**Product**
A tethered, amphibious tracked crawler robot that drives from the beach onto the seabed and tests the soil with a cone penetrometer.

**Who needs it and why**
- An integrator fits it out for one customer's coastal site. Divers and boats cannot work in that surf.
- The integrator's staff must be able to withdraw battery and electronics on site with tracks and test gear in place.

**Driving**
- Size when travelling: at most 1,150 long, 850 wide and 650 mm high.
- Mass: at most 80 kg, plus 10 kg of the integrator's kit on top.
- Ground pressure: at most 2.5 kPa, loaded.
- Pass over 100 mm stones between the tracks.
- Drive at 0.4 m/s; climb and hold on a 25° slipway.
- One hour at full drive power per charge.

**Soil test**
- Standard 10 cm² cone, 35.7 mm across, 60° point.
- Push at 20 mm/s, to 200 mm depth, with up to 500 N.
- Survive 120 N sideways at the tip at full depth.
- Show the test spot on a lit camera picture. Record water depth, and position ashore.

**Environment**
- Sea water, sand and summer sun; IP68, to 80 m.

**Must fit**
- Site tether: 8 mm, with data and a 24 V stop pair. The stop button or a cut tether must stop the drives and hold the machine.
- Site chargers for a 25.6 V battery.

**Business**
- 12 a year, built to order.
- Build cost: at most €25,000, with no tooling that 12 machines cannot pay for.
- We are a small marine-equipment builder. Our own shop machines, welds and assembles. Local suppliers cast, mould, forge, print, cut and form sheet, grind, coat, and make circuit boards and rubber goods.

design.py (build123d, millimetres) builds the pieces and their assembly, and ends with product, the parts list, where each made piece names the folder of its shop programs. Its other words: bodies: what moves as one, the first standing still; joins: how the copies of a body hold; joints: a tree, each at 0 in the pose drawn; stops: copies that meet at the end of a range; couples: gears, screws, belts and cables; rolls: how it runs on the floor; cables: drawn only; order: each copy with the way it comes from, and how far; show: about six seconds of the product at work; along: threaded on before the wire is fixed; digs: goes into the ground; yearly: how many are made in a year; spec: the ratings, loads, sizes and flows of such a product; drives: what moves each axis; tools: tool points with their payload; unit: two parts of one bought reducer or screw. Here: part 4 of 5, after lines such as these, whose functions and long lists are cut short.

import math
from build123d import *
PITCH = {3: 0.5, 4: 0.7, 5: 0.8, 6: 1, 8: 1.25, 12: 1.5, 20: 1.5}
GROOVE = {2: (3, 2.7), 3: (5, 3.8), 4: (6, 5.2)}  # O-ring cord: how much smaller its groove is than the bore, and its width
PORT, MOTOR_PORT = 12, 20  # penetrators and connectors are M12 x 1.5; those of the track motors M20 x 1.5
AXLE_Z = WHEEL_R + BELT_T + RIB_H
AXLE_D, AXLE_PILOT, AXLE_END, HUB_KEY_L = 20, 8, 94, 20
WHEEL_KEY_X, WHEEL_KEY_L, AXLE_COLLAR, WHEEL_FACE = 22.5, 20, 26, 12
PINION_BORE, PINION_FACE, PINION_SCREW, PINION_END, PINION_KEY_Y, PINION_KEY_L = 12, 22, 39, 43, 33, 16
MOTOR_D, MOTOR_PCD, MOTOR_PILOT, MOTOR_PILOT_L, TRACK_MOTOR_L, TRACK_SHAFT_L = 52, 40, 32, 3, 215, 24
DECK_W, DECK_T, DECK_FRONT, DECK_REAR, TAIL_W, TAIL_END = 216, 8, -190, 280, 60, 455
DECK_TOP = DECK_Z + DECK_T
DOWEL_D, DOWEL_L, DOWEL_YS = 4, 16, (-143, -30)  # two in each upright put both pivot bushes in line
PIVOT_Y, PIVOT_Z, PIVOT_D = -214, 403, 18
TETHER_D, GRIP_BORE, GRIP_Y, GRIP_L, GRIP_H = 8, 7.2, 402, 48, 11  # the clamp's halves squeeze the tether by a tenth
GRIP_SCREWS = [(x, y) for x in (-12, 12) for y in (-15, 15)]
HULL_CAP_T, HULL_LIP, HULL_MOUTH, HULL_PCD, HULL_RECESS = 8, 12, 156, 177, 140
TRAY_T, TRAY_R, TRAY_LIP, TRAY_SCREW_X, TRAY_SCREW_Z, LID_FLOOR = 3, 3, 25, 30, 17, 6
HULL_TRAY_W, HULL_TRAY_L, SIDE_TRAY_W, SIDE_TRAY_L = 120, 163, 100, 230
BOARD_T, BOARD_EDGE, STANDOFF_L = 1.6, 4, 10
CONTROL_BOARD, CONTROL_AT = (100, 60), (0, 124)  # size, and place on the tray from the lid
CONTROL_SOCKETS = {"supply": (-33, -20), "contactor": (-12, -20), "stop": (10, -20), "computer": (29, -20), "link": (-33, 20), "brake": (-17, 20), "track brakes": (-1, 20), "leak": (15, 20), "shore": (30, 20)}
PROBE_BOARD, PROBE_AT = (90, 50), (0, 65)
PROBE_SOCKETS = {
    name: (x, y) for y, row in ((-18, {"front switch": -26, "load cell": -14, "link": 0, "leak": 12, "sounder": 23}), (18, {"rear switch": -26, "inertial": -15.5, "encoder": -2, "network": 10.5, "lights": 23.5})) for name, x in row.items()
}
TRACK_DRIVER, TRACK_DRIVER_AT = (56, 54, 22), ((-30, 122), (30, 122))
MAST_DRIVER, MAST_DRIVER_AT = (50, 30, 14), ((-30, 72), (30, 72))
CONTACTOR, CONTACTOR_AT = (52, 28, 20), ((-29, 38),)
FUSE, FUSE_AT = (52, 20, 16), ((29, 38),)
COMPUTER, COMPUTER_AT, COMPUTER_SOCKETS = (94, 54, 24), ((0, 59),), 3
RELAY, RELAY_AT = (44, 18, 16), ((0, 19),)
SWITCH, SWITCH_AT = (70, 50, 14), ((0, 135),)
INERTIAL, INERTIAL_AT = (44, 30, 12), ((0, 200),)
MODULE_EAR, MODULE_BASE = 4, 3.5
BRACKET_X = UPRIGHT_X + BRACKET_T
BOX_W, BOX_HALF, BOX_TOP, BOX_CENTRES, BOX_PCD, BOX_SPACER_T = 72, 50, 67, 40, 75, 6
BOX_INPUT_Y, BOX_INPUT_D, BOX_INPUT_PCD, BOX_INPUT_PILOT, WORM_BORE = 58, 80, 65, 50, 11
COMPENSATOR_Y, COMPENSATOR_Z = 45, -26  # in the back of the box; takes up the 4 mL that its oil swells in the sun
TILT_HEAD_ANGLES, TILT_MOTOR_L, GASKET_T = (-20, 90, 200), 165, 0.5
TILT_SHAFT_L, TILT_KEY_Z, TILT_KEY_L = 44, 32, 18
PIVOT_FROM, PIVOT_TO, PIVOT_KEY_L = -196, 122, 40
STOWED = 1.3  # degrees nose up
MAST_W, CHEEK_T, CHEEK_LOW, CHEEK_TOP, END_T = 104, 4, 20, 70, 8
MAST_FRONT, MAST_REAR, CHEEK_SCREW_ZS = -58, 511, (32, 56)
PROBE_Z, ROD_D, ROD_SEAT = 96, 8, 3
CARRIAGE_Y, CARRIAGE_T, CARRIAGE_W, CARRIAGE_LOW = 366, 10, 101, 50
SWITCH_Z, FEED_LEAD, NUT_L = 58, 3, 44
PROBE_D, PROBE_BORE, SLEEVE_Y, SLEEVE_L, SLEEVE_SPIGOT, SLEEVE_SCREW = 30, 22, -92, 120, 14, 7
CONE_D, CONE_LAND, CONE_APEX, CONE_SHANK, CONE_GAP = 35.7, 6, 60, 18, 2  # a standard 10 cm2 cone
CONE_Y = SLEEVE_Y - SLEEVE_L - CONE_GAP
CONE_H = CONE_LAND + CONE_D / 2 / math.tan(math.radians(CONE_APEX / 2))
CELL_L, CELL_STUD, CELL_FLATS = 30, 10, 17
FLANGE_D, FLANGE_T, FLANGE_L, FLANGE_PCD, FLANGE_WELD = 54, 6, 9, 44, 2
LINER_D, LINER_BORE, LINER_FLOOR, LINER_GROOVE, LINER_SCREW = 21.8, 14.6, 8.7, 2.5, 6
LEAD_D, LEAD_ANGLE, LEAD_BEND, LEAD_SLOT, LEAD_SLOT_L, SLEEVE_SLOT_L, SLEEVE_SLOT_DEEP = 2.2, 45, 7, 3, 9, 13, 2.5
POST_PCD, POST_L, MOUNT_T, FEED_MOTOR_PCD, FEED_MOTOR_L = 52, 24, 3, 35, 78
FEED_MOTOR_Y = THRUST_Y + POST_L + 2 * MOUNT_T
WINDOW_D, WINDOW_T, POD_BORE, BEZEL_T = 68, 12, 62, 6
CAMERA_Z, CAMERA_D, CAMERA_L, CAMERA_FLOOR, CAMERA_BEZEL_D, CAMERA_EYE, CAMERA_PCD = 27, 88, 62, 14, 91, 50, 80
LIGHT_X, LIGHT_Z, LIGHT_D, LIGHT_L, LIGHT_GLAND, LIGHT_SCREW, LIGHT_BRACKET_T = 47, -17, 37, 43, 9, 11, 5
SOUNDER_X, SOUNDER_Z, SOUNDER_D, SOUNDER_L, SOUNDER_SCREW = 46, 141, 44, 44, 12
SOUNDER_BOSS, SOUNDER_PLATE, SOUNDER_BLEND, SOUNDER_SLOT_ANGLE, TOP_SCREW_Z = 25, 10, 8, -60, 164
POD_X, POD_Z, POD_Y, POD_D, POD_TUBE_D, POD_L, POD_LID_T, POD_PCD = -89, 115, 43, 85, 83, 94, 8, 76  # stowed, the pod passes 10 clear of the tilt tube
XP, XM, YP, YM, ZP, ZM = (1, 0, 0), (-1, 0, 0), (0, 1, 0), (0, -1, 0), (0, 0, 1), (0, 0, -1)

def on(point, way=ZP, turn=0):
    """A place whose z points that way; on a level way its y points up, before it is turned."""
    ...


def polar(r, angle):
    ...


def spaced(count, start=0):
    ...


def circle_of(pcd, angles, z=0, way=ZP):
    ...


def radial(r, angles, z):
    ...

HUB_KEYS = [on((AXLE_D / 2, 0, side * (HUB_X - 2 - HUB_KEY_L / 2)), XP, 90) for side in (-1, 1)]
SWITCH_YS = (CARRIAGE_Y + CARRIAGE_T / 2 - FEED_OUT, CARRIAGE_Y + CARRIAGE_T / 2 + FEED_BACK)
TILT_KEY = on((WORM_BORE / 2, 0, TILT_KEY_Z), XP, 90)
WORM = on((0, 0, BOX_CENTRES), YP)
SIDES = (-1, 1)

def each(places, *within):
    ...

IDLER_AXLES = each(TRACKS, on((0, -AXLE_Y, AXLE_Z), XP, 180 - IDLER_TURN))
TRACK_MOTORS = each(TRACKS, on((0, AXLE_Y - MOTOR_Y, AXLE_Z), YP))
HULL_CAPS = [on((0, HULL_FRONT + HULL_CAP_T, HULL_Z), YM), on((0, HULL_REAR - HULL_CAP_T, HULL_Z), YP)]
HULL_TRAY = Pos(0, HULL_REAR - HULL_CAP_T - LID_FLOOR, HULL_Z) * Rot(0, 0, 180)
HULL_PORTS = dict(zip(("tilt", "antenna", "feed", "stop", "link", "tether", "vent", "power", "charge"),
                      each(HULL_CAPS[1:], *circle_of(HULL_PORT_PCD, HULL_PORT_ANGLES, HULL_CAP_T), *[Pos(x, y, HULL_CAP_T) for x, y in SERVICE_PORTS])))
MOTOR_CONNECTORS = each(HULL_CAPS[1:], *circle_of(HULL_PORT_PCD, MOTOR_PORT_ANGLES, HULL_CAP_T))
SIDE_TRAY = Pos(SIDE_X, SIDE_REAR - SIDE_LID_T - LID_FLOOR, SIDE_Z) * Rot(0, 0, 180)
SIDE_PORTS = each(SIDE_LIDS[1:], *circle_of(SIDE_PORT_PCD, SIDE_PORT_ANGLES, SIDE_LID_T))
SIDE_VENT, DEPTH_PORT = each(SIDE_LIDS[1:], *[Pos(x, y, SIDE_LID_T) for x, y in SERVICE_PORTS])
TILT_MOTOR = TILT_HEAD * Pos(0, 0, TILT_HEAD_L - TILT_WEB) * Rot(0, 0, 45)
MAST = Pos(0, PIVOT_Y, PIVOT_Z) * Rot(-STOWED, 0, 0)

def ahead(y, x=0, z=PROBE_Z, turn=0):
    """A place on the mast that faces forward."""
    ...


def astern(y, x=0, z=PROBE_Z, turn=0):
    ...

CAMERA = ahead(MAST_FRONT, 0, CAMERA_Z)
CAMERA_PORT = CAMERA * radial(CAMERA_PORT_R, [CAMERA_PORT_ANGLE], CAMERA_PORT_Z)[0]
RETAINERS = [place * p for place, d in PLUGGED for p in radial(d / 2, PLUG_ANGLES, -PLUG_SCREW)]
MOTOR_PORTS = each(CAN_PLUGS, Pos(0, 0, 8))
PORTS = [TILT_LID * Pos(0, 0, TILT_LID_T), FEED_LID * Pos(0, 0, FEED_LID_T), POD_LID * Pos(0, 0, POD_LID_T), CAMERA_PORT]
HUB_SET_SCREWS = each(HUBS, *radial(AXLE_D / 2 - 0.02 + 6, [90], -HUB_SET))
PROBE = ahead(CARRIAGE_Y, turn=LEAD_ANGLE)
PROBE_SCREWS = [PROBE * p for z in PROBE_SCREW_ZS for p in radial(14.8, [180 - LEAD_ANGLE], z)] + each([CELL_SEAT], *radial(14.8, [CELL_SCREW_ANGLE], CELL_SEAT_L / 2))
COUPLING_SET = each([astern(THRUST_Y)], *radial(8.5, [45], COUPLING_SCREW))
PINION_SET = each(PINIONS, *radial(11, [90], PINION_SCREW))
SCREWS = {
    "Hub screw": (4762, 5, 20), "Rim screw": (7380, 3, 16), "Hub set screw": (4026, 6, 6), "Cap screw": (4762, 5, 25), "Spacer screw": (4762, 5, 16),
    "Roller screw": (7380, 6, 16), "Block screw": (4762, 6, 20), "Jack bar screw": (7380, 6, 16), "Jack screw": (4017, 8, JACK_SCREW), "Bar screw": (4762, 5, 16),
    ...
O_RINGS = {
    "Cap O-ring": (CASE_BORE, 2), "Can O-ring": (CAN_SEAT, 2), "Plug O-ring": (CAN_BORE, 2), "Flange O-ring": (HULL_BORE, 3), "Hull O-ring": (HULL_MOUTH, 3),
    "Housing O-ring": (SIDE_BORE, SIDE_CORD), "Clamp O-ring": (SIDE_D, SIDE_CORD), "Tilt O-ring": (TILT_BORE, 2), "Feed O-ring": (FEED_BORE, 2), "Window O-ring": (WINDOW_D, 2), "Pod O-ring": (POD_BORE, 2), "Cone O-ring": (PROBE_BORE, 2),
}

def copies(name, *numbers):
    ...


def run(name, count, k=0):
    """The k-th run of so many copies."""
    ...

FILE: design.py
def one(*names, k=0):
    return [f"{name}-{k + 1}" for name in names]


def xyz(v):
    return [round(c, 5) for c in v]


def facing(place):
    return xyz(place.z_axis.direction)


def put(names, way=ZP, travel=40):
    return {"put": names, "from": xyz(way), "travel": travel}


def singly(names, places, travel=15):
    return [put([name], facing(place), travel) for name, place in zip(names, places)]


def dropped(names, way):
    """Lowered in front of their holes, and screwed in from that way."""
    return {"put": names, "path": [xyz(Vector(way) * 20), [0, 0, 100]]}


def stretched(names):
    """An O-ring is stretched over its spigot."""
    return {"put": names, "in_place": "opened"}


def group(name, way, travel, *steps):
    """Built on the bench, then put in."""
    return [{"group": name, "steps": list(steps)}, put([f"@{name}"], way, travel)]


def retained(k):
    return singly(run("Retaining screw", 3, k), RETAINERS[3 * k:3 * k + 3])


FORWARD, AFT, ABOVE = facing(ahead(0)), facing(astern(0)), facing(MAST)
HANDS = ("right", "left")

def track_steps(k):
    ways, hand = (XM, XP), HANDS[k]
    plates = one("Outer plate", "Inner plate", k=k)[::1 - 2 * k]

    def cap(j):
        n = 2 * k + j
        return [*group(f"{hand} cap {j + 1}", ways[j], 110,
                       put(one("Bearing cap", k=n)), put(one("Bearing shim", k=n), ways[1 - j]), put(one("Axle seal", k=2 * n), ways[j]),
                       put(one("Axle seal", k=2 * n + 1), ways[j]), stretched(one("Cap O-ring", k=n))),
                put(run("Cap screw", 4, n), ways[j])]

    def bearing(name, n, way, travel):
        return put(one(f"{name} bearing outer", f"{name} bearing inner", k=n), way, travel)

    def frame_screws(j):
        n = 2 * k + j
        return put(run("Spacer screw", 4, n) + run("Roller screw", 4, n) + run("Block screw", 2, n) + one("Jack bar screw", k=n), ways[j])

    def wheel(n, key_way):
        way, back = ways[n % 2], ways[1 - n % 2]
        rim = [put(one("Idler rim", k=n - 4), way), put(run("Rim screw", 5, n - 4), back)] if n > 3 else []
        on_hub = [put(one("Hub anode", k=n - 4), back), put(run("Hub anode screw", 2, n - 4), back)] if rim else [stretched(one("V-ring", k=n))]
        hub = group(f"hub {n + 1}", way, 40, put(one("Hub", k=n)), *on_hub)
        return [put(one("Hub key", k=n), key_way, 8), *hub, *singly(one("Hub set screw", k=n), HUB_SET_SCREWS[n:]),
                *(group(f"idler wheel {n - 3}", way, 30, put(one("Sprocket", k=n)), *rim) if rim else [put(one("Sprocket", k=n), way)]), put(run("Hub screw", 6, n), way)]

    return group(
        f"{hand} track", ways[k], 260,
        put(one("Gear case", k=k)),
        *group(f"{hand} axle", XP, 160, put(one("Drive axle", k=k)), put(one("Wheel key", k=k), YP, 8), put(one("Bevel wheel", k=k), XP, 100),
               *[step for j in (0, 1) for step in (bearing("Axle", 2 * k + j, ways[j], 70), put(one("Seal sleeve", k=2 * k + j), ways[j], 60))]),
        put(plates[:1], XM, 70), *cap(0),
        *group(f"{hand} motor", YM, 60,
               put(one("Pinion carrier", k=k)),
               *group(f"{hand} pinion shaft", YM, 80, put(one("Pinion shaft", k=k)), bearing("Pinion", 3 * k, YM, 50), bearing("Pinion", 3 * k + 1, YM, 50),
                      put(one("Pinion inner spacer", "Pinion outer spacer", k=k), YM), bearing("Pinion", 3 * k + 2, YM, 20)),
               put(one("Pinion thrust ring", k=k), YM), put(one("Track motor", "Track motor shaft", k=k), YM), put(run("Gearhead screw", 4, k), YP, 60),
               put(one("Pinion shim", k=k), YP), put(one("Pinion key", k=k), XM, 8), put(one("Bevel pinion", k=k), YP),
               *singly(one("Pinion set screw", k=k), PINION_SET[k:]), put(one("Motor can", k=k), YM, 290), put(run("Motor screw", 4, k), YP), stretched(one("Can O-ring", k=k)),
               *group(f"{hand} plug", YM, 40, put(one("Can plug", k=k)), stretched(one("Plug O-ring", k=k)), put(one("Motor penetrator", k=k), YM)), *retained(k)),
        put(run("Can screw", 4, k), YM),
        put(run("Spacer", 4, k) + run("Roller axle", 4, k), XP, 110),
        *group(f"{hand} idler block", XP, 110, put(one("Idler block", k=k)), put(one("Idler bush", k=2 * k), XM), put(one("Idler bush", k=2 * k + 1), XP)),
        put(one("Jack bar", k=k), XP, 110), frame_screws(0), put(run("Lock nut", 2, k), YP, 20), put(run("Jack screw", 2, k), YP, 160),
        put(run("Road roller", 4, k), XP, 110), put(plates[1:], XP, 70), *cap(1), frame_screws(1),
        put(one("Bonded seal", k=8 + k), YP), put(one("Test screw", k=k), YP),
        put(one("Idler axle", k=k), XP, 200), put(one("Thrust sleeve", k=2 * k), XM, 60), put(one("Thrust sleeve", k=2 * k + 1), XP, 60),
        *[step for j in (0, 1) for step in wheel(2 * k + j, YP) + wheel(4 + 2 * k + j, facing(IDLER_AXLES[k] * HUB_KEYS[0]))],
    ) + [
        put(run("Bar screw", 4, k), ways[k]),
        # The belt comes with its strips, and slides on from the side with the idlers drawn back
        # Then the jack screws tension it, and each block screw is tightened through a window of the sprocket, turned to it.
        {"put": one("Belt", k=k), "in_place": "wound"}, {"put": run("Guide strip", 2, k), "in_place": "wound"},
    ]


FRAME_STEPS = [
    put(one("Deck")), put(run("Cross bar", 2), ZM), put(run("Deck screw", 4)), put(run("Hull saddle", 2), ZP, 120), put(run("Deck screw", 4, 1), ZM),
    put(run("Anode", 2), ZM), put(run("Anode screw", 2), ZM),
    *[step for k, way in enumerate((XM, XP)) for step in (put(one("Upright", k=k), ZP), put(run("Upright dowel", 2, k), way), put(run("Upright screw", 4, k), way))],
    put(one("Upright web"), ZP, 100), put(run("Web screw", 2), XM), put(run("Web screw", 2, 1), XP), put(one("Stop screw"), XP), put(copies("Stop screw", 2), XM),
    put(one("Pivot bush"), XP), put(copies("Pivot bush", 2), XM), put(one("Tie rod"), YM, 80),
    *[put(one(name, k=k), way) for k, way in enumerate((XM, XP)) for name in ("Tie washer", "Tie screw")],
]
HULL_STEPS = group(
    "hull", ZP, 320,
    put(one("Hull tube")),
    *[step for k, way in enumerate((YM, YP)) for step in group(f"hull flange {k + 1}", way, 40, put(one("Hull flange", k=k)), stretched(one("Flange O-ring", k=k))) + retained(2 + k)
      + [put(run("Battery rail", 2), YP, 420)] * (k == 0)],
    *group("hull front cap", YM, 40, put(one("Hull front cap")), put(one("Battery pad"), YP), stretched(one("Hull O-ring"))), put(run("Hull screw", 8), YM),
) + [put(run("Hull strap", 2), ZP, 120), put(run("Strap screw", 4)), put(run("Clamp tie", 2), ZP, 120), put(run("Clamp tie screw", 4)), put(one("Buffer"))]
LIMITER = one("Worm wheel", "Worm output sleeve", "Limiter cone", "Limiter disc", "Limiter nut")
TILT_STEPS = group(
    "tilt drive", XM, 60,
    put(one("Worm housing", "Worm end cap", "Worm") + LIMITER + run("Worm output seal", 2)), put(one("Oil compensator"), YP),
    *group("tilt motor", YP, 50, put(one("Tilt head")), put(one("Tilt seal"), YM), stretched(one("Tilt O-ring")), put(one("Tilt motor", "Tilt motor shaft"), YP, 90),
           put(run("Bonded seal", 4), YM), put(run("Tilt motor screw", 4), YM), *singly(one("Tilt key"), [TILT_MOTOR * TILT_KEY], 8), put(one("Flange gasket"), YM)),
    put(run("Bonded seal", 4, 1), YP), put(run("Tilt head screw", 4), YP, 60), put(one("Tilt tube"), YP, 200), put(run("Tilt tube screw", 3), YM, 40),
    *group("tilt lid", YP, 40, put(one("Tilt lid")), stretched(copies("Tilt O-ring", 2)), put(copies("Penetrator", 1), YP)), put(run("Lid screw", 6), YP),
    put(one("Gearbox spacer"), XP),
) + [put(run("Gearbox screw", 4), XP)]
BRACKET_STEPS = group(
    "housing bracket", XP, 40, put(one("Housing bracket")), put(run("Housing saddle", 2), XP), put(run("Saddle screw", 4), XM), put(one("Tilt encoder"), XP), put(run("Encoder screw", 2), XP),
) + [put(run("Bracket screw", 4), XM)]
HOUSING_STEPS = group(
    "side housing", XP, 120,
    put(one("Housing tube")), stretched(run("Clamp O-ring", 2)),
    *group("housing front lid", YM, 40, put(one("Housing front lid")), stretched(run("Housing O-ring", 2))), put(run("Housing screw", 6), YM),
) + [put(run("Housing strap", 2), XP, 110), put(run("Housing strap screw", 4), XP)]
# Battery and boards go in last, on their rear lids, and come out the same way once the plugs and the tether grip are off.
CHASSIS_STEPS = [
    *group("hull chassis", YP, 470,
           put(one("Hull tray")), put(run("Standoff", 4), ZM), put(run("Track driver", 2) + run("Mast driver", 2) + one("Contactor", "Fuse"), ZM), put(copies("Module screw", *range(9, 21)), ZM),
           *group("hull rear cap", YP, 40, put(one("Hull rear cap")), stretched(copies("Hull O-ring", 2)), put(run("Bulkhead connector", 5) + run("Motor connector", 2) + one("Vent plug", "Stop switch", "Power switch", "Charge socket"), YP)),
           dropped(run("Tray screw", 2), YM), put(one("Battery"), YM), dropped(run("Tray screw", 2, 1), YP),
           put(one("Control board", "Computer", "Shore relay")), put(copies("Module screw", 1, 2, 3, 4, 21, 22, 23, 24), ZP, 12)),
    put(run("Hull screw", 8, 1), YP),
    *group("housing chassis", YP, 270,
           put(one("Housing rear lid")), stretched(run("Housing O-ring", 2, 1)), put(copies("Bulkhead connector", *range(6, 15)) + copies("Vent plug", 2) + one("Depth sensor"), YP),
           *group("housing tray", YM, 30, put(one("Housing tray")), put(run("Standoff", 4, 1), ZM)), put(run("Tray screw", 2, 2), YM, 12),
           put(one("Probe board", "Network switch", "Inertial unit")), put(copies("Module screw", 5, 6, 7, 8, 25, 26, 27, 28), ZP, 12)),
    put(run("Housing screw", 6, 1), YP),
    put(one("Tether grip")), put(copies("Tether grip", 2)), put(run("Grip screw", 4)),
]
MAST_STEPS = group(
    "mast", ABOVE, 160,
    put(one("Rear plate")), put(run("Guide rod", 3), FORWARD, 20), put(run("Rear rod screw", 3), AFT), put(one("Mast anode"), AFT), put(one("Mast anode screw"), AFT),
    *group("feed head", AFT, 40,
           put(one("Feed head")), stretched(one("Feed O-ring")), put(one("Feed seal"), FORWARD), *[put(one("Thrust bearing outer", "Thrust bearing inner", k=k), AFT) for k in (0, 1)]),
    put(run("Feed head screw", 4), FORWARD),
    *group("carriage", FORWARD, 620,
           put(one("Carriage")), put(run("Carriage bush", 3), FORWARD), put(copies("Mast anode", 2), AFT), put(copies("Mast anode screw", 2), AFT), put(one("Lead screw", "Lead nut"), AFT, 420)),
    put(one("Bearing retainer"), AFT), put(one("Coupling"), AFT), *singly(one("Coupling pin"), COUPLING_SET, 25),
    put(run("Motor post", 4), AFT),
    *group("feed motor", AFT, 40, put(one("Feed motor", "Feed motor shaft")), put(one("Feed motor plate"), FORWARD), put(run("Feed motor screw", 4), FORWARD)),
    put(run("Post screw", 4), AFT, 50), *singly(one("Coupling set screw"), COUPLING_SET),
    put(one("Feed tube"), AFT, 150), *retained(4),
    *group("feed lid", AFT, 40, put(one("Feed lid")), stretched(copies("Feed O-ring", 2)), put(copies("Penetrator", 2), AFT)), *retained(5),
    # The load cell's plug is passed through the sleeve and down the empty tube; its lead is laid in the liner's groove, and follows it in.
    *group("probe", FORWARD, 440,
           put(one("Probe tube")), put(one("Probe flange"), AFT), put(one("Probe liner"), FORWARD, 470),
           *group("probe head", FORWARD, 30, put(one("Probe sleeve")), *group("load cell", FORWARD, 70, put(one("Load cell")), put(one("Cell seat"), AFT))),
           *singly(run("Probe set screw", 2), PROBE_SCREWS)),
    put(run("Flange screw", 4), FORWARD),
    *group("mast head", FORWARD, 190,
           put(one("Front plate")), put(one("Probe guide"), FORWARD), put(run("Guide screw", 3), FORWARD), put(one("Guide bush"), AFT),
           *group("camera", FORWARD, 40,
                  put(one("Camera body")), put(one("Camera"), FORWARD, 60), put(run("Lens screw", 2), FORWARD, 60),
                  *group("camera window", FORWARD, 30, put(one("Window")), stretched(one("Window O-ring"))), put(one("Camera bezel"), FORWARD), put(run("Bezel screw", 4), FORWARD),
                  put(copies("Penetrator", 4), facing(CAMERA_PORT))),
           *group("lights", AFT, 90, put(one("Light bracket")), *[put(one("Light", "Light lens", "Light emitter", k=k), FORWARD) for k in (0, 1)], put(run("Light screw", 4), AFT)),
           put(run("Camera screw", 4), AFT)),
    put(run("Rod screw", 2), FORWARD, 20),
    *group("sounder", FORWARD, 40, put(one("Sounder bracket")), put(one("Sounder", "Sounder ring"), FORWARD), put(run("Sounder screw", 2), AFT)),
    put(one("Top rod screw", "Sounder bracket screw"), FORWARD, 30),
    # The cell is drawn out on its slack lead and held by its front flats while the cone is tightened; then it is pushed home and its set screw put in.
    *group("cone", FORWARD, 30, put(one("Cone")), stretched(one("Soil seal")), stretched(one("Cone O-ring"))), *singly(copies("Probe set screw", 3), PROBE_SCREWS[2:]),
    *group("right cheek", XM, 80,
           put(one("Right cheek")), put(one("Mast hub"), XP), put(run("Cheek screw", 4), XM), put(one("Mast rest"), XP), put(one("Rest screw"), XM),
           *group("pod", XM, 60,
                  put(one("Pod tube")), put(one("Antenna board", "Antenna patch"), FORWARD),
                  *group("pod window", FORWARD, 30, put(copies("Window", 2)), stretched(copies("Window O-ring", 2))), put(one("Pod bezel"), FORWARD), put(copies("Bezel screw", *range(5, 11)), FORWARD),
                  *group("pod lid", AFT, 30, put(one("Pod lid")), stretched(one("Pod O-ring")), put(copies("Penetrator", 3), AFT)), put(copies("Lid screw", 7, 8, 9, 10), AFT),
                  put(one("Pod bracket"), AFT), put(run("Pod screw", 2), AFT)),
           put(run("Pod bracket screw", 2), XP)),
    put(run("Cheek screw", 4, 1), XM),
    *group("left cheek", XP, 60, put(one("Left cheek")), put(run("End switch", 2), XP)),
    put(run("Cheek screw", 8, 1) + copies("Rest screw", 2), XP),
) + [
    put(run("Pivot collar", 2), AFT, 70),
    *group("pivot shaft", XM, 330, put(one("Pivot shaft")), put(one("Pivot key"), AFT, 8), put(one("Encoder magnet"), XP, 10)),
    put(run("Cross pin", 2), AFT, 45), put(run("Collar pin", 2), ABOVE, 45),
]

BLACK, BRIGHT, STEEL, BLACK_PLASTIC = "black anodised", "aluminium", "stainless steel", "black plastic"
MADE = {
    ("aluminium 6061-T6", BLACK): [
        "Deck", "Cross bar", "Upright", "Upright web", "Outer plate", "Inner plate", "Spacer", "Jack bar", "Hub", "Gear case", "Bearing cap", "Motor can", "Can plug", "Hull saddle", "Hull strap", "Hull tube", "Hull flange",
        "Hull front cap", "Hull rear cap", "Housing bracket", "Housing saddle", "Housing strap", "Housing rear lid", "Gearbox spacer", "Tilt head", "Tilt tube", "Tilt lid", "Carriage", "Feed tube", "Feed lid",
        "Camera body", "Camera bezel", "Pod bezel", "Pod lid", "Pod bracket", "Light bracket"],
    ("aluminium 6061-T6", BRIGHT): ["Pinion carrier", "Pivot collar", "Mast hub", "Right cheek", "Left cheek", "Mast rest", "Front plate", "Rear plate", "Probe guide", "Feed head", "Bearing retainer", "Feed motor plate"],
    ("aluminium 5052-H32", BRIGHT): ["Hull tray", "Housing tray"],
    ("stainless steel 316", STEEL): ["Roller axle", "Idler axle", "Drive axle", "Clamp tie", "Pivot shaft", "Guide rod", "Probe tube", "Probe flange", "Probe sleeve", "Cell seat", "Cone", "Coupling"],
    ("acetal (POM)", BLACK_PLASTIC): ["Sprocket", "Idler rim", "Idler block", "Thrust sleeve", "Housing tube", "Housing front lid", "Battery rail", "Probe liner"],
    ("PVC", "#c9d0d6 plastic"): ["Pod tube"],
    ("HDPE", BLACK_PLASTIC): ["Road roller"],
    ("phosphor bronze", "bronze"): ["Tie rod"],
    ("acrylic", "clear"): ["Window"],
    ("PA12", BLACK_PLASTIC): ["Sounder bracket"],
    ("alloy steel 42CrMo4", "steel"): ["Pinion shaft"],
    ("FR4", "green plastic"): ["Control board", "Probe board"],
}


def thread(d, a, b, male=False, pitch=None):
    return {"male": male, "d": d, "pitch": pitch or PITCH[d], "from": xyz(a), "to": xyz(b)}


def threads(d, depth, places):
    return [thread(d, p.position, (p * Pos(0, 0, -depth)).position) for p in places]


def bought(name, material, finish, grams, *screwed):
    return {"bought": name, "material": material, "finish": finish, "grams": grams, **({"threads": list(screwed)} if screwed else {})}


TRACK_MOTOR = "brushless planetary gear motor 52 mm, 24 V 200 W, 36:1, 83 rpm, 17 N m, Hall sensors, encoder and 0.4 N m spring brake"
TILT_GEARMOTOR = "brushless planetary gear motor 52 mm, 24 V 60 W, 30:1, 100 rpm, 4 N m, Hall sensors and spring brake"
FEED_MOTOR = "brushless planetary gear motor 42 mm, 24 V 60 W, 8:1, 400 rpm, 1.2 N m, Hall sensors"
WORM_BOX = "worm gearbox size 40, 60:1, 40 N m, with built-in torque limiter set to 40 N m, tapped input flange, input bore 11, output bore 18, output registers 58, filled with oil to the top, compensator port, marine coat"
BELTING = "endless ribbed conveyor belt 240 x 2295, white rubber on two polyester plies, 8 N/mm at 1 %, spliced and punched, with two guide strips"
LEAD_SCREW = "lead screw Tr14 x 3, stainless, with machined end and flanged polymer nut"
LIGHT, ANTENNA, ECHO = "subsea LED light 37 mm, 24 V 15 W", "GNSS patch antenna 25 x 25 on a 68 mm ground plane with receiver, 5 V 0.3 W", "echo sounder 44 mm, 5 V 0.5 W"
ALU, INOX, POLYMER = "aluminium 6061-T6", "stainless steel 316", "PET with solid lubricant"  # PET swells 0.1 % in water
PORT_THREAD = thread(PORT, (0, 0, 0), (0, 0, -8), True)
MOTOR_PORT_THREAD = thread(MOTOR_PORT, (0, 0, 0), (0, 0, -10), True)
BOUGHT = {
    **{name: {"bought": f"ISO{standard} M{d}x{length}", "material": INOX, "finish": "blackened steel" if name in ("Roller screw", "Jack bar screw", "Web screw", "Retaining screw") else STEEL} for name, (standard, d, length) in SCREWS.items()},
    **{name: {"bought": f"ORING {bore - GROOVE[cord][0]}x{cord}", "material": "rubber NBR"} for name, (bore, cord) in O_RINGS.items()},
    **{name: {"bought": "BEARING 6004"} for name in ("Axle bearing outer", "Axle bearing inner")},
    **{name: {"bought": "BEARING 6000"} for name in ("Thrust bearing outer", "Thrust bearing inner")},
    **{name: {"bought": "BEARING 6804"} for name in ("Pinion bearing outer", "Pinion bearing inner")},
    "Belt": bought(BELTING, "rubber EPDM", "#d9d6c8 rubber", 2520),
    "Guide strip": bought(BELTING, "rubber EPDM", "#d9d6c8 rubber", 74),
    "Lock nut": {"bought": "ISO4032 M8", "material": INOX, "finish": STEEL},
    "Cross pin": bought("slotted spring pin ISO 8752 6 x 40, heavy duty, stainless", "stainless spring steel 301", STEEL, 5.4),
    "Collar pin": bought("slotted spring pin ISO 8752 6 x 36, heavy duty, stainless", "stainless spring steel 301", STEEL, 4.9),
    "Coupling pin": bought("slotted spring pin ISO 8752 3 x 20, heavy duty, stainless", "stainless spring steel 301", STEEL, 0.7),
    "Upright dowel": {"bought": f"ISO2338 {DOWEL_D}x{DOWEL_L}", "material": INOX, "finish": STEEL},
    "Tie washer": bought("large washer ISO 7093 M3, 3.2 x 9 x 0.8, stainless", INOX, STEEL, 0.35),
    "Standoff": {"bought": f"STANDOFF M3x{STANDOFF_L}"},
    "Encoder magnet": {"bought": "MAGNET 6x3"},
    **{name: bought(f"parallel key DIN6885 A 6 x 6 x {length}, stainless", INOX, STEEL, round(0.27 * length, 1)) for name, length in (("Hub key", HUB_KEY_L), ("Pivot key", PIVOT_KEY_L))},
    "Wheel key": bought(f"parallel key DIN6885 A 6 x 6 x {WHEEL_KEY_L}, steel", "steel C45", "steel", 5.3),
    "Bearing shim": bought("shim ring 30 x 42 x 0.5, steel, DIN 988", "steel C45", "steel", 2.6),
    "Pinion key": bought(f"parallel key DIN6885 A 4 x 4 x {PINION_KEY_L}, steel", "steel C45", "steel", 1.9),
    "Tilt key": bought(f"parallel key DIN6885 A 4 x 4 x {TILT_KEY_L}, steel", "steel C45", "steel", 2.1),
    "Pinion shim": bought("shim ring 12 x 18 x 0.5, steel, DIN 988", "steel C45", "steel", 0.6),
    "Pinion thrust ring": bought("shim ring 26 x 32 x 1, steel", "steel C45", "steel", 2.1),
    "Pinion inner spacer": bought("bearing spacer 20 x 23 x 20, steel, ground faces", "steel C45", "steel", 15),
    "Pinion outer spacer": bought("bearing spacer 29 x 32 x 20, steel, ground faces", "steel C45", "steel", 22),
    **{name: bought(f"rotary shaft seal {size} x 7, pressure type with dust lip and stainless spring, nbr, 25 bar", "rubber NBR", "black rubber", grams) for name, size, grams in (("Axle seal", "25 x 35", 7), ("Tilt seal", "11 x 22", 4), ("Feed seal", "14 x 24", 4))},
    "Seal sleeve": bought("shaft wear sleeve 20 x 25 x 18, stainless with a plunge-ground ceramic coat, 1200 HV", INOX, STEEL, 25),
    "V-ring": bought("V-ring VA-32, nbr", "rubber NBR", "black rubber", 3),
    "Soil seal": bought("soil seal ring 22 x 30 x 2.4, nbr, 40 Shore A", "rubber NBR", "black rubber", 1),
    "Battery pad": bought("self-adhesive foam pad 60 x 18", "foam", "black foam", 6),
    "Idler bush": bought("flanged plain bush 20 x 23 x 21.5, flange 30, underwater grade plastic", POLYMER, "dark grey plastic", 3.8),
    "Pivot bush": bought("flanged plain bush 18 x 20 x 12, flange 26, underwater grade plastic", POLYMER, "dark grey plastic", 1.3),
    "Guide bush": bought("flanged plain bush 30 x 34 x 37, flange 42, underwater grade plastic", POLYMER, "dark grey plastic", 12),
    "Carriage bush": {**bought("slit clip bearing 8 x 10 for 10 plate, flange 25, plastic", POLYMER, "light grey plastic", 1), "flexible": True},
    "Flange gasket": bought("motor flange gasket IEC 56 B14, 80 x 50 x 0.5", "rubber NBR", "black rubber", 2),
    "Bonded seal": bought("bonded seal M5, 5.7 x 9 x 1, stainless and nitrile, 400 bar", INOX, STEEL, 0.3),
    "Motor post": bought("aluminium spacer 8 x 4.3 x 24", ALU, BRIGHT, 2.3),
    "Penetrator": bought("cable penetrator M12 x 1.5 with face seal, 30 bar", ALU, BLACK, 9, PORT_THREAD),
    "Bulkhead connector": bought("keyed subsea bulkhead connector M12 x 1.5 with face seal and locking plug, up to 4 x 10 A or 12 x 2 A, or 5 x 5 A with 5 signals, 30 bar", ALU, BLACK, 16, PORT_THREAD),
    "Motor penetrator": bought("cable penetrator M20 x 1.5 for 12 mm cable, with face seal, 30 bar", ALU, BLACK, 28, MOTOR_PORT_THREAD),
    "Motor connector": bought("keyed subsea hybrid bulkhead connector M20 x 1.5 with face seal and locking plug, 3 x 30 A and 10 x 2 A, 30 bar", ALU, BLACK, 45, MOTOR_PORT_THREAD),
    "Vent plug": bought("vent plug M12 x 1.5 with face seal and 0.7 bar relief valve, 30 bar", ALU, BLACK, 11, PORT_THREAD),
    "Depth sensor": bought("pressure sensor M12 x 1.5 with face seal, 0 to 30 bar, I2C, 5 V 0.01 W", ALU, BLACK, 14, PORT_THREAD),
    "Power switch": bought("rotary bulkhead switch M12 x 1.5, 30 V 1 A, 30 bar", ALU, BLACK, 14, PORT_THREAD),
    "Charge socket": bought("keyed subsea bulkhead socket M12 x 1.5 with sealing cap, 2 poles, 10 A, 30 bar", ALU, BLACK, 16, PORT_THREAD),
    "Stop switch": bought("magnetic bulkhead switch M12 x 1.5, closed while its pull-off magnet cap is on, 30 V 1 A, 30 bar", ALU, "red paint", 14, PORT_THREAD),
    "Track motor": bought(TRACK_MOTOR, "steel C45", "blackened steel", 1950, *threads(5, 12, circle_of(MOTOR_PCD, spaced(4, 45)))),
    "Track motor shaft": bought(TRACK_MOTOR, "steel C45", "steel", 40),
    "Tilt motor": bought(TILT_GEARMOTOR, "steel C45", "blackened steel", 1350, *threads(5, 12, circle_of(MOTOR_PCD, spaced(4, 45)))),
    "Tilt motor shaft": bought(TILT_GEARMOTOR, INOX, STEEL, 43),
    "Feed motor": bought(FEED_MOTOR, "steel C45", "blackened steel", 520, *threads(4, 12, circle_of(FEED_MOTOR_PCD, spaced(4, 45)))),
    "Feed motor shaft": bought(FEED_MOTOR, "steel C45", "steel", 12),
    "Bevel wheel": bought("bevel gear module 2, 32 teeth, case-hardened, bore 20 with keyway", "case-hardening steel 16MnCr5", "steel", 200),
    "Bevel pinion": bought("bevel gear module 2, 16 teeth, case-hardened, bore 12 with keyway", "case-hardening steel 16MnCr5", "steel", 60, *threads(4, 4.5, radial(10.5, [90], PINION_SCREW))),
    "Worm housing": bought(WORM_BOX, "aluminium A380", "#b4b8b6 paint", 1450, *threads(6, 13, [on((s * BOX_W / 2, 0, 0), (s, 0, 0)) * p for s in SIDES for p in circle_of(BOX_PCD, spaced(4, 45))]),
                           *threads(5, 8, each([WORM], *circle_of(BOX_INPUT_PCD, spaced(4, 45), BOX_INPUT_Y))), *threads(PORT, 10, [on((0, COMPENSATOR_Y, COMPENSATOR_Z), YP)])),
    "Worm output seal": bought(WORM_BOX, "rubber NBR", "black rubber", 2),
    "Oil compensator": bought("diaphragm oil compensator M12 x 1.5 with face seal, 10 mL, 0.2 bar over the sea", "acetal (POM)", BLACK_PLASTIC, 30, PORT_THREAD),
    "Worm end cap": bought(WORM_BOX, "rubber NBR", "#5e2f33 rubber", 10),
    "Worm": bought(WORM_BOX, "case-hardening steel 16MnCr5", "steel", 290),
    "Worm wheel": bought(WORM_BOX, "phosphor bronze", "bronze", 190),
    **{name: bought(WORM_BOX, INOX, STEEL, grams) for name, grams in (("Worm output sleeve", 315), ("Limiter cone", 43), ("Limiter nut", 8))},
    "Limiter disc": bought(WORM_BOX, "spring steel", "blackened steel", 10),
    "Lead screw": bought(LEAD_SCREW, INOX, STEEL, 572),
    "Lead nut": bought(LEAD_SCREW, POLYMER, "light grey plastic", 50, *threads(4, 9, circle_of(FLANGE_PCD, spaced(4), 9))),
    "Load cell": bought("welded submersible in-line load cell 1 kN, M8 studs, 17 flats at both ends, 350 ohm bridge, 30 bar", INOX, STEEL, 60, thread(8, (0, 0, 0), (0, 0, -CELL_STUD), True), thread(8, (0, 0, CELL_L), (0, 0, CELL_L + CELL_STUD), True)),
    "End switch": bought("inductive proximity switch M8 x 1, 3 mm on all metals, NPN, 24 V, 30 bar", INOX, STEEL, 14, thread(8, (0, 0, 0), (0, 0, -CHEEK_T), True, 1)),
    "Tilt encoder": bought("potted absolute magnetic encoder, 14 bit, 5 V", "PBT-GF30", BLACK_PLASTIC, 15),
    "Battery": bought("LiFePO4 battery pack 25.6 V 30 Ah with protection board, thermistor, on-off input and fused one-way charge port", "PC-ABS", "blue plastic", 6000, *threads(4, 10, [on((x, TRAY_SCREW_Z, 0), ZM) for x in (-TRAY_SCREW_X, TRAY_SCREW_X)])),
    "Track driver": bought("brushless motor driver 24 V, 15 A, 30 A peak, settable current limit, CAN", ALU, "blue paint", 90),
    "Mast driver": bought("brushless motor driver 24 V, 5 A, 10 A peak, settable current limit, CAN", ALU, "blue paint", 35),
    "Contactor": bought("DC contactor 60 A, coil 24 V 2 W", "PBT-GF30", BLACK_PLASTIC, 70),
    "Shore relay": bought("relay module with isolated coil 24 V 0.4 W and its diode, one make contact 30 V 6 A", "PBT-GF30", "yellow plastic", 16),
    "Fuse": bought("fuse block with a 50 A and a 10 A fuse, 58 V", "PA6-GF30", "red plastic", 35),
    "Computer": bought("single-board computer with tether modem, Ethernet and CAN in a heat-sink case, 5 V 6 W", ALU, "dark grey paint", 170),
    "Network switch": bought("Ethernet switch module, 5 ports, 5 V 1 W", ALU, "dark grey paint", 45),
    "Inertial unit": bought("inertial measurement unit with compass, 5 V 0.4 W", ALU, "orange paint", 25),
    "Camera": bought("low-light network board camera with lens, 5 V 1.5 W", "PC", BLACK_PLASTIC, 35),
    "Light": bought(LIGHT, ALU, BRIGHT, 95, *threads(3, 8, circle_of(2 * LIGHT_SCREW, spaced(2), 0, ZM))),
    "Light lens": bought(LIGHT, "PC", "clear", 2),
    "Light emitter": bought(LIGHT, "ceramic", "#e6d65c plastic", 0.2),
    "Sounder": bought(ECHO, ALU, BLACK_PLASTIC, 110, *threads(3, 8, circle_of(2 * SOUNDER_SCREW, spaced(2), 0, ZM))),
    "Sounder ring": bought(ECHO, ALU, "#2f8fd0 paint", 4),
    "Antenna board": bought(ANTENNA, "FR4", "white plastic", 14),
    "Antenna patch": bought(ANTENNA, "ceramic", "#c9b4a4 plastic", 10),
    "Buffer": bought("rubber buffer 20 x 25 with M6 stud", "rubber EPDM", "black rubber", 16, thread(6, (0, 0, 0), (0, 0, -10), True)),
    "Anode": bought("zinc disc anode 50 mm", "zinc", "zinc", 165),
    "Mast anode": bought("zinc disc anode 30 mm", "zinc", "zinc", 36),
    "Hub anode": bought("zinc half-ring anode 54 x 34 x 6, two M4 holes", "zinc", "zinc", 24),
    "Tether grip": bought("half of a split strain-relief clamp for 8 mm cable, holds 800 N", "acetal (POM)", BLACK_PLASTIC, 24),
}


def turning(k, first):
    """Two hubs with all that they carry."""
    return [name for n in (first + 2 * k, first + 2 * k + 1) for name in one("Hub", "Hub key", "Hub set screw", "Sprocket", k=n) + run("Hub screw", 6, n)]


def named(steps):
    return [name for step in steps for name in (named(step["steps"]) if "steps" in step else step["put"]) if not name.startswith("@")]


DIGS = one("Cone", "Probe sleeve", "Probe tube", "Load cell", "Cell seat", "Cone O-ring", "Soil seal", "Probe liner") + run("Probe set screw", 3)
CARRIAGE = one("Carriage", "Lead nut", "Probe flange") + DIGS + run("Carriage bush", 3) + run("Flange screw", 4) + one("Mast anode", "Mast anode screw", k=1)
FEED_SCREW = one("Lead screw", "Coupling", "Coupling pin", "Coupling set screw", "Feed motor shaft") + run("Thrust bearing inner", 2)
BODIES = {
    "frame": one("Deck"),
    **{f"{hand} sprockets": one("Drive axle", "Bevel wheel", "Wheel key", k=k) + run("Axle bearing inner", 2, k) + run("Seal sleeve", 2, k) + run("V-ring", 2, k) + turning(k, 0) for k, hand in enumerate(HANDS)},
    **{f"{hand} pinion": one("Track motor shaft", "Bevel pinion", "Pinion set screw", "Pinion shaft", "Pinion key", "Pinion shim", "Pinion inner spacer", k=k) + run("Pinion bearing inner", 3, k) for k, hand in enumerate(HANDS)},
    **{f"{hand} idlers": one("Idler axle", k=k) + run("Thrust sleeve", 2, k) + run("Idler rim", 2, k) + run("Rim screw", 10, k) + run("Hub anode", 2, k) + run("Hub anode screw", 4, k) + turning(k, 4) for k, hand in enumerate(HANDS)},
    **{f"roller {n}": copies("Road roller", n) for n in range(1, 9)},
    "worm": one("Worm", "Tilt motor shaft", "Tilt key"),
    "mast": [name for name in named(MAST_STEPS) if name not in CARRIAGE + FEED_SCREW] + LIMITER,
    "feed screw": FEED_SCREW,
    "carriage": CARRIAGE,
}


def hinge(name, at, axis, moves=None, base="frame", **more):
    return {"name": name, "type": "hinge", "on": base, "moves": moves or name, "at": xyz(at), "axis": xyz(axis), **more}


def spot(place, x=0, y=0, z=0):
    return (place * Pos(x, y, z)).position


def held(body, place, *points):
    return [(body, spot(place, *p)) for p in points]


def frame(*points):
    return held("frame", Pos(), *points)


def mast(*points):
    return held("mast", MAST, *points)


def port(body, place, inward=False):
    """Straight through a penetrator, outward or inward."""
    return held(body, place, *[(0, 0, z) for z in (-18, -12, 18, 25)])[::-1 if inward else 1]


def socket(size, at, side, tray=HULL_TRAY, under=True, sockets=2):
    """Out of the socket at one end of a module's row, or of the middle one."""
    way, base = (-1, 0) if under else (1, TRAY_T)
    x, y = at[0] + side * (size[0] - 4 * MODULE_EAR) * (sockets - 1) / sockets / 2, at[1] + 7 - size[1] / 2
    return held("frame", tray, (x, y, base + way * (size[2] - 4)), (x, y, base + way * (size[2] + 4)))


def computer_socket(side):
    """The middle one is Ethernet."""
    return socket(COMPUTER, COMPUTER_AT[0], side, under=False, sockets=COMPUTER_SOCKETS)


def cable(d, finish, *parts):
    points = [p for part in parts for p in part]
    ways = [(b[1] - p[1]).normalized() + (p[1] - a[1]).normalized() for a, p, b in zip(points, points[1:], points[2:])]
    ways = [points[1][1] - points[0][1], *ways, points[-1][1] - points[-2][1]]
    return {"d": d, "finish": finish, "through": [[body, [round(c, 1) for c in p], [round(c, 2) for c in way.normalized()]] for (body, p), way in zip(points, ways)]}


def below(*points):
    return held("frame", HULL_TRAY, *points)


def track_cables(k):
    """Loose cores from the driver to the connector, and a jacketed cable from its plug to the motor."""
    s, inside, outside = SIDES[k], (0, 0, -18), [(0, 0, z) for z in (-8, 26, 32)]
    return [cable(8, "black rubber", socket(TRACK_DRIVER, TRACK_DRIVER_AT[1 - k], s), below((-s * 20, 94, -46), (-s * 24, 72, -51), (-s * 34, 40, -46)), held("frame", MOTOR_CONNECTORS[k], inside, outside[0])),
            cable(12, "black rubber", held("frame", MOTOR_CONNECTORS[k], *outside),
                  frame((s * 56, 376, 219), (s * 88, 374, 180), (s * 112, 330, 148), (s * 123, 250, 134), (s * 124, 100, 126), (s * 124, 22, 120), (s * 135, -7, AXLE_Z), (s * 164, -20, AXLE_Z), (s * 220, -20, AXLE_Z), (s * 248, -9, AXLE_Z)),
                  held("frame", MOTOR_PORTS[k], *outside[::-1]), held("frame", TRACK_MOTORS[k], (0, 0, -TRACK_MOTOR_L)))]


def cell_lead():
    """From the load cell in two slack turns, through the sleeve's slot, along the liner's groove, and out between flange and carriage."""
    r, turn, sleeve = LINER_FLOOR + LEAD_D / 2 + 0.05, LEAD_SLOT / 2 + LEAD_BEND, CARRIAGE_Y - SLEEVE_Y
    liner, cell = sleeve - SLEEVE_SPIGOT, CARRIAGE_Y - CONE_Y - CONE_SHANK - CELL_L - CELL_STUD
    bend = [(r + LEAD_BEND + x, turn + z) for x, z in (polar(LEAD_BEND, a) for a in (180, 210, 240, 270))]
    slack = [(0, 0, cell), (0, 0, cell - 7), (*polar(3, -120), cell - 15), *[(*polar(LEAD_BEND + 0.5, 45 * k), sleeve + 2.4 * (17 - k)) for k in range(-1, 16)]]
    way = [(7.8, sleeve - 5), (r, liner + 0.5), (r, liner - 3), (r, liner - 10), (r, turn + 8), (r, turn + 2), *bend, (22, LEAD_SLOT / 2), (FLANGE_D / 2 + 1, LEAD_SLOT / 2)]
    return held("carriage", PROBE, *slack, *[(x, 0, z) for x, z in way])


def tie(x, y, z, wide, high):
    """A cable tie round the hank."""
    return cable(2, "black plastic", frame(*[(x + wide * u, y, z + high * v) for u, v in (polar(1, a) for a in range(0, 361, 45))]))


def hank():
    """Seven loose turns beside the tilt motor: the antenna lead's spare length."""
    turns = []
    for n in range(7 * 8):
        y, z = polar(1, -90 - 45 * n)
        layer = n / 8
        turns.append((-201 - 2.2 * layer - 7 * (z + 1) + 3 * (n // 8 % 2), 42 + (34 + 3.6 * layer) * y + 10 * z, 356 + (58 + 1.6 * layer) * z))
    return frame(*turns, (-214, 32, 287), (-222, -12, 325), (-230, 0, 390), (-226, 42, 432))


def to_housing(k, end):
    """From the front of the left upright, along the side housing and in at its rear."""
    x, z = 123 + 6 * (k % 3), 326 + 7 * (k // 3)
    mouth = spot(SIDE_PORTS[k])
    return frame((x, -215, z), (x, -120, z), (x, 0, z), ((x + mouth.X) / 2, 52 + 2 * k, (z + mouth.Z) / 2)) + port("frame", SIDE_PORTS[k], True) + held("frame", SIDE_TRAY, *end)


def probe_socket(name):
    """Down into a socket of the probe board."""
    x, y = PROBE_SOCKETS[name]
    return [(x, PROBE_AT[1] + y, STANDOFF_L + BOARD_T + z) for z in (20, 6)]


def round_tray(side, name):
    """From under the tray, round its edge, to the probe board."""
    return (side * 29, 30, -24), (side * 56, 55, -8), (side * 56, 70, 14), (side * 40, PROBE_AT[1] + 16, 38), *probe_socket(name)


def control_socket(name):
    x, y = CONTROL_SOCKETS[name]
    return below(*[(x, CONTROL_AT[1] + y, STANDOFF_L + BOARD_T + z) for z in (6, 16)])

# Rails. 25.6 V, 50 A: battery, fuse, contactor, and from there the two track drivers (15 A, 30 A peak) and the two mast drivers (5 A, 10 A peak).
#   25.6 V, 2.8 A, from the 10 A fuse before the contactor: the control board, which parts it into three branches. The computer's converter (0.3 A) has a PTC of 1.1 A,
#   the coils of contactor and brakes (0.8 A) one of 1.5 A, and the link to the probe board (1.5 A) a 4 A blade fuse in a holder.
#   On the probe board each light has a PTC of 1.1 A, and its cable is dead while it is off; 1 k feeds each end switch, and a PTC each wet 5 V lead.
#   So a chafed lamp or sensor lead costs only what hangs on it, and leaves the computer, the drives and the brake releases alive.
#   5 V, 1.5 A on each board: computer and antenna; network switch, camera, sounder, inertial unit, depth sensor and encoder. 3.3 V: controllers and the load cell's bridge.
# The power switch works the pack's on-off input, and the charge socket its charge port. CAN runs from the computer through all four drivers.
# The link is wired pin for pin: 1 and 2 are +24 V, 3 and 4 ground, 5 CANH and 6 CANL between the boards; 7 to 10 are the two Ethernet pairs
#   from the computer to the network switch, which the camera hangs on. The tether ends on the computer's modem.
# The inertial unit's two sockets are wired in parallel (5 V, ground, SDA, SCL), and the depth sensor hangs on the second.
# On each board, two plugs are alike only where their pins are: the two stop contacts, and the two end switches.
# Each motor cable carries the phases, Hall sensors and encoder from its driver. The tilt and track cables also carry their brakes (24 V, 0.2 A each), which the control board switches.
#   The track cables have three cores of 2.5 mm2 and ten small ones, on the 30 A motor connectors; the mast drivers are limited to under 5 A.
# The coils of contactor and brakes are fed through the stop switch and the shore relay. The shore feeds that relay's coil with 24 V over a pair of the tether, and nothing on board does:
#   its stop button takes the supply off the pair and shorts it, and sea water across the pair can only drop the relay.
#   The switch, the button or a cut tether stops the drives and sets all brakes. The control board also drops them on a leak in hull or side housing, or 0.5 s without link.
# Outside, the cables are tied to the plates' slots every 150; the ties are left out
CABLES = [
    cable(5, "red plastic", held("frame", HULL_TRAY, (6, HULL_TRAY_L + 3, -45), (6, 140, -52), (30, 80, -56), (40, 50, -46)), socket(FUSE, FUSE_AT[0], 1)[::-1]),
    cable(5, "red plastic", socket(FUSE, FUSE_AT[0], -1), below((0, 33, -42)), socket(CONTACTOR, CONTACTOR_AT[0], 1)[::-1]),
    *[cable(4, "red plastic", socket(CONTACTOR, CONTACTOR_AT[0], -1), below((x, (at[1] + 10) / 2, -45)), socket(size, at, side)[::-1])
      for size, places in ((TRACK_DRIVER, TRACK_DRIVER_AT), (MAST_DRIVER, MAST_DRIVER_AT)) for at, side, x in zip(places, SIDES, (-40, 0))],
    *[cable(4, "black rubber", below((-6, HULL_TRAY_L + 3, -45), (-6, 145, -47), ((at[0] + side * 10) * 0.8, at[1] + 4, -48)), socket(size, at, side)[::-1])
      for size, places in ((TRACK_DRIVER, TRACK_DRIVER_AT), (MAST_DRIVER, MAST_DRIVER_AT)) for at, side in zip(places, SIDES)],
    cable(3, "red plastic", socket(FUSE, FUSE_AT[0], -1), below((0, 50, -38), (-35, 70, -40), (-64, 86, -26), (-69, 95, 0), (-58, 102, 32)), control_socket("supply")[::-1]),
    cable(3, "orange plastic", control_socket("contactor"), below((-26, 98, 42), (-64, 82, 24), (-69, 68, -6), (-50, 50, -38)), socket(CONTACTOR, CONTACTOR_AT[0], 1)[::-1]),
    cable(3, "orange plastic", held("frame", HULL_PORTS["stop"], (0, 0, -8), (0, 0, -20)), below((-38, 34, 46), (-16, 70, 50), (4, 92, 44)), control_socket("stop")[::-1]),
    cable(2, "orange plastic", held("frame", HULL_PORTS["tether"], (0, 0, -8), (0, 0, -20)), below((16, 18, -54), (50, 18, -40), (69, 18, -8), (66, 18, 20), (40, 18, 36), (14, 17, 32)), socket(RELAY, RELAY_AT[0], 1, under=False)[::-1]),  # the shore's stop pair
    cable(2, "orange plastic", socket(RELAY, RELAY_AT[0], -1, under=False), below((-4, 26, 36), (10, 60, 40), (24, 110, 42), (29, 134, 38)), control_socket("shore")[::-1]),
    *[cable(2, "orange plastic", control_socket("track brakes"), below((-s * 16, 142, 40), (-s * 52, 136, 32), (-s * 68, 128, 6), (-s * 66, 118, -22), (-s * 46, 106, -38)), socket(TRACK_DRIVER, TRACK_DRIVER_AT[1 - k], s)[::-1]) for k, s in enumerate(SIDES)],
    cable(3, "green plastic", frame((GRIP_SCREWS[2][0], GRIP_Y + GRIP_SCREWS[2][1], DECK_TOP + 2 * GRIP_H + 6), (26, 362, 196), (52, 330, 198)), held("frame", HULL_CAPS[1], (*polar(HULL_PCD / 2, 225), HULL_CAP_T + 4))),  # bonds the hull to the anodes
    cable(3, "grey plastic", control_socket("computer"), below((28, 75, 46)), computer_socket(1)[::-1]),
    cable(3, "grey plastic", computer_socket(-1), below((-34, 44, 42), (-64, 52, 22), (-69, 58, -6), (-48, 62, -32)), socket(MAST_DRIVER, MAST_DRIVER_AT[0], 1)[::-1]),
    cable(2, "orange plastic", control_socket("brake"), below((4, 136, 42), (40, 124, 40), (66, 108, 18), (69, 94, -8), (55, 72, -32)), socket(MAST_DRIVER, MAST_DRIVER_AT[1], 1)[::-1]),
    cable(2, "white plastic", control_socket("leak"), below((40, 146, 36), (68, 148, 14), (68, 150, -20), (30, 150, -72), (0, 150, -89))),  # its bare ends lie in the bilge
    cable(3, "black rubber", below((-6, HULL_TRAY_L + 3, -45), (-8, 148, -48), (-42, 128, -44), (-68, 112, -18), (-68, 108, 10), (-54, 104, 34)), control_socket("supply")[::-1]),
    *[cable(3, finish, held("frame", HULL_PORTS[k], (0, 0, -8), (0, 0, -20)), below((s * 10, 22, -34), (s * 8, 70, -46), (s * 10, 140, -50), (s * 10, HULL_TRAY_L + 3, -45)))
      for k, s, finish in (("power", -1, "orange plastic"), ("charge", 1, "red plastic"))],
    *[cable(3, "grey plastic", socket(*a), below(over), socket(*b)[::-1]) for a, over, b in (
        ((MAST_DRIVER, MAST_DRIVER_AT[0], 1), (0, 64, -32), (MAST_DRIVER, MAST_DRIVER_AT[1], -1)),
        ((MAST_DRIVER, MAST_DRIVER_AT[1], -1), (21, 83, -38), (TRACK_DRIVER, TRACK_DRIVER_AT[1], -1)),
        ((TRACK_DRIVER, TRACK_DRIVER_AT[1], -1), (0, 102, -40), (TRACK_DRIVER, TRACK_DRIVER_AT[0], 1)))],
    *track_cables(0), *track_cables(1),
    cable(3, "yellow plastic", computer_socket(-1), below((-40, 34, 40), (-66, 30, 22), (-69, 30, -8), (-45, 36, -42), (-12, 26, -56)), port("frame", HULL_PORTS["tether"])[:2]),
    cable(TETHER_D, "yellow plastic", port("frame", HULL_PORTS["tether"])[1:],
          frame((0, 354, 206), *[(0, GRIP_Y + y, DECK_TOP + GRIP_H) for y in (-22, -15, 15, 30)], (0, TAIL_END + 10, DECK_TOP + 4), (-6, 520, 125), (-22, 590, 35), (-50, 680, 4), (-110, 840, 4), (-175, 1000, 4))),
    cable(6, "black rubber", socket(MAST_DRIVER, MAST_DRIVER_AT[1], 1), below((55, 50, -32), (68, 40, 0), (50, 30, 32)), port("frame", HULL_PORTS["tilt"]),
          frame((-64, 345, 326), (-90, 320, 338), (-100, 260, 348), (-128, 175, 385), (-152, 120, 436)), port("frame", PORTS[0], True), held("frame", TILT_MOTOR, (0, 0, -TILT_MOTOR_L))),
    cable(6, "black rubber", socket(MAST_DRIVER, MAST_DRIVER_AT[0], -1), below((-55, 50, -32), (-68, 42, 0), (-42, 36, 44)), port("frame", HULL_PORTS["feed"]),
          frame((-2, 350, 350), (-45, 338, 362), (-78, 300, 360), (-82, 260, 360), (-82, -25, 360), (-84, -150, 353), (-86, -186, 348), (-77, -206, 360)),
          mast((-65, 20, -24), (-64, 52, -6), (-62, 90, 12), (-62, 250, 14), (-62, 440, 14), (-60, 490, 12), (-25, 593, 28), (-6, 640, 44), (24, 682, 56), (34, 706, 80), (16, 710, 95)), port("mast", PORTS[1], True)[:-1], mast((0, FEED_MOTOR_Y + FEED_MOTOR_L, PROBE_Z))),
    cable(5.5, "grey plastic", computer_socket(1)[:1], below((17, 34, 48)), port("frame", HULL_PORTS["antenna"]), frame((-34, 358, 322), (-80, 348, 280), (-122, 295, 262), (-138, 220, 272), (-175, 130, 292)), hank(),
          frame((-203, 39, 469), (-166, 12, 495), (-124, -10, 486), (-105, -30, 450), (-101, -52, 400), (-96, -97, 354), (-102, -164, 344), (-96, -183, 355), (-86, -188, 374)),  # it crosses to the mast in a loop at the pivot
          mast((-76, 38, -11), (-69, 122, 16), (-71, 175, 12), (-74, 210, 27), (-80, 224, 60), (-86, 210, 102)), port("mast", PORTS[2], True), mast((POD_X, POD_Y + BEZEL_T + WINDOW_T + BOARD_T, POD_Z))),
    cable(6, "black rubber", control_socket("link"), below((-42, 120, 45), (-62, 70, 30), (-68, 48, 0), (-55, 30, -18)), port("frame", HULL_PORTS["link"]),
          frame((80, 358, 275), (125, 310, 295), (150, 190, 310), (195, 70, 335)), port("frame", SIDE_PORTS[6], True), held("frame", SIDE_TRAY, (16, 32, -36), (48, 38, -22), (58, 40, 2), (42, 44, 30), (14, 46, 42), *probe_socket("link"))),
    cable(3, "grey plastic", computer_socket(0), below((-10, 32, 45), (-40, 24, 46), (-63, 21, 27), (-69, 20, 2), (-62, 17, -13)), held("frame", HULL_PORTS["link"], (0, 0, -20), (0, 0, -8))),  # Ethernet
    cable(2, "white plastic", held("frame", SIDE_TRAY, *probe_socket("leak")[::-1], (30, 52, 42), (54, 58, 26), (60, 62, 0), (50, 64, -34), (24, 66, -58), (0, 68, -67))),  # its bare ends lie in the bilge
    cable(5, "black rubber", held("mast", CAMERA, (14, 5, CAMERA_FLOOR + 14)), port("mast", CAMERA_PORT), mast((62, -92, 84), (80, -84, 50), (86, -70, 10)),
          frame((86, -290, 356), (101, -274, 301), (112, -232, 266), (122, -194, 256), (125, -155, 280)), to_housing(1, [(0, 60, 50), (-13, 108, 40), (-13.5, 117, 14)])[1:]),
    cable(4, "yellow plastic", mast((-LIGHT_X, -42, LIGHT_Z), (-LIGHT_X, -37, LIGHT_Z), (-38, -30, -28), (-10, -38, -48), (25, -46, -54), (62, -50, -48)), frame((100, -268, 352), (120, -245, 336)), to_housing(5, round_tray(1, "lights"))),
    cable(4, "yellow plastic", mast((LIGHT_X, -42, LIGHT_Z), (LIGHT_X, -38, LIGHT_Z), (57, -37, -28), (76, -42, -22), (86, -56, 10), (96, -68, 22)), frame((112, -288, 400), (122, -272, 356)), to_housing(4, round_tray(1, "lights"))),
    cable(4, "black rubber", mast((SOUNDER_X, MAST_FRONT - SOUNDER_BOSS, SOUNDER_Z), (SOUNDER_X, -50, SOUNDER_Z), (56, -30, 125), (62, -36, 80), (66, -42, 20), (80, -42, -30)), frame((104, -250, 345), (122, -238, 334)), to_housing(0, probe_socket("sounder"))),
    tie(-224, 52, 420, 14, 10), tie(-211, 32, 292, 15, 9),
    # A rolling loop between the cheeks, tied at mid-stroke, gives the load cell's lead the whole feed.
    cable(LEAD_D, "black rubber", cell_lead(), held("carriage", MAST, (25, 361, 120), (30, 354, 112), (29, 353, 90), (24, 354, 58), (24, 362, 45), (24, 385, 45)),
          mast((24, 398, 34), (24, 385, 23), (30, 300, 23), (47, 192, 24), (47, 80, 22), (48, 66, -4), (58, 40, -30)), frame((90, -215, 362), (104, -246, 350), (124, -240, 336)), to_housing(2, probe_socket("load cell"))),
    *[cable(3, "black rubber", mast((MAST_W / 2 + CHEEK_T + 25, y, SWITCH_Z), (90, y, SWITCH_Z), *way, (84, -26, 22), (86, -36, -20)), frame((102, -254, 352), (124, -244, 338)), to_housing(k, end))
      for y, way, k, end in ((SWITCH_YS[0], [(96, -22, 42)], 3, probe_socket("front switch")), (SWITCH_YS[1], [(94, 410, 48), (70, 370, 42), (63, 340, 40), (63, 320, 40), (63, 60, 40), (66, 20, 36)], 7, round_tray(-1, "rear switch")))],
    cable(3, "black rubber", frame((BRACKET_X + 5, PIVOT_Y, PIVOT_Z - 12), (BRACKET_X + 4, PIVOT_Y, 365), (132, -195, 343)), to_housing(8, round_tray(-1, "encoder"))[1:]),
    cable(3, "grey plastic", held("frame", SIDE_PORTS[6], (0, 0, -8), (0, 0, -20)), held("frame", SIDE_TRAY, (8, 45, -45), (40, 80, -30), (58, 98, -6), (56, 104, 18), (36, 112, 38)),
          socket(SWITCH, SWITCH_AT[0], 1, SIDE_TRAY, False)[::-1]),
    cable(3, "grey plastic", held("frame", SIDE_TRAY, *probe_socket("network")[::-1], (12, 98, 38)), socket(SWITCH, SWITCH_AT[0], 1, SIDE_TRAY, False)[::-1]),
    cable(3, "grey plastic", held("frame", SIDE_TRAY, *probe_socket("inertial")[::-1], (-10, 105, 42), (-7, 175, 36)), socket(INERTIAL, INERTIAL_AT[0], -1, SIDE_TRAY, False)[::-1]),
    cable(3, "grey plastic", held("frame", DEPTH_PORT, (0, 0, -8), (0, 0, -20)), held("frame", SIDE_TRAY, (18, 50, -11), (24, 130, -9), (46, 166, -9), (58, 182, 6), (52, 190, 28), (32, 192, 42), (12, 192, 36)),
          socket(INERTIAL, INERTIAL_AT[0], 1, SIDE_TRAY, False)[::-1]),
]
UPRIGHT = 90 + STOWED
CONE_TIP = spot(ahead(CONE_Y - CONE_H))

product = {
    "name": "Amphibious tracked survey crawler with cone penetrometer",
    "yearly": 12,
    "pieces": {**{name: {"folder": name.lower().replace(" ", "_"), "material": material, "finish": finish} for (material, finish), names in MADE.items() for name in names}, **BOUGHT},
    "bodies": BODIES,
    "joins": [
        # Bushes, seals and spring pins are sold oversize, and standoffs clinch; they are drawn as they sit
        *[[f"{part}-{n + 1}", f"{seat}-{n // share + 1}", "press"] for part, count, seat, share in (
            ("Idler bush", 4, "Idler block", 2), ("Pivot bush", 2, "Upright", 1), ("Guide bush", 1, "Probe guide", 1), ("Upright dowel", 4, "Deck", 4), ("Axle seal", 8, "Bearing cap", 2), ("Tilt seal", 1, "Tilt head", 1), ("Feed seal", 1, "Feed head", 1),
            ("Axle bearing inner", 4, "Drive axle", 2), ("Pinion bearing inner", 6, "Pinion shaft", 3), ("V-ring", 4, "Hub", 1),
            ("Cross pin", 2, "Mast hub", 2), ("Collar pin", 2, "Pivot collar", 1), ("Coupling pin", 1, "Coupling", 1)) for n in range(count)],
        *[[bush, "Carriage-1", "snap"] for bush in run("Carriage bush", 3)],
        *[[f"Standoff-{n + 1}", ("Hull tray-1", "Housing tray-1")[n // 4], "press"] for n in range(8)],
        *[[f"{half}-{n}", pipe, "clamp"] for half, pipe in (("Hull strap", "Hull tube-1"), ("Housing strap", "Housing tube-1")) for n in (1, 2)],
        *[[f"Guide strip-{n + 1}", f"Belt-{n // 2 + 1}", "glue"] for n in range(4)],  # vulcanised on by the belt's maker
        *[[f"Seal sleeve-{n + 1}", f"Drive axle-{n // 2 + 1}", "glue"] for n in range(4)],  # retaining compound, which also seals the gap
        ["Probe flange-1", "Probe tube-1", "weld"],  # TIG, in the groove at the tube's end, and dressed flat
        ["Encoder magnet-1", "Pivot shaft-1", "glue"],  # magnetised across, and potted
        ["Battery pad-1", "Hull front cap-1", "glue"],
        ["Antenna board-1", "Pod tube-1", "glue"],
    ],
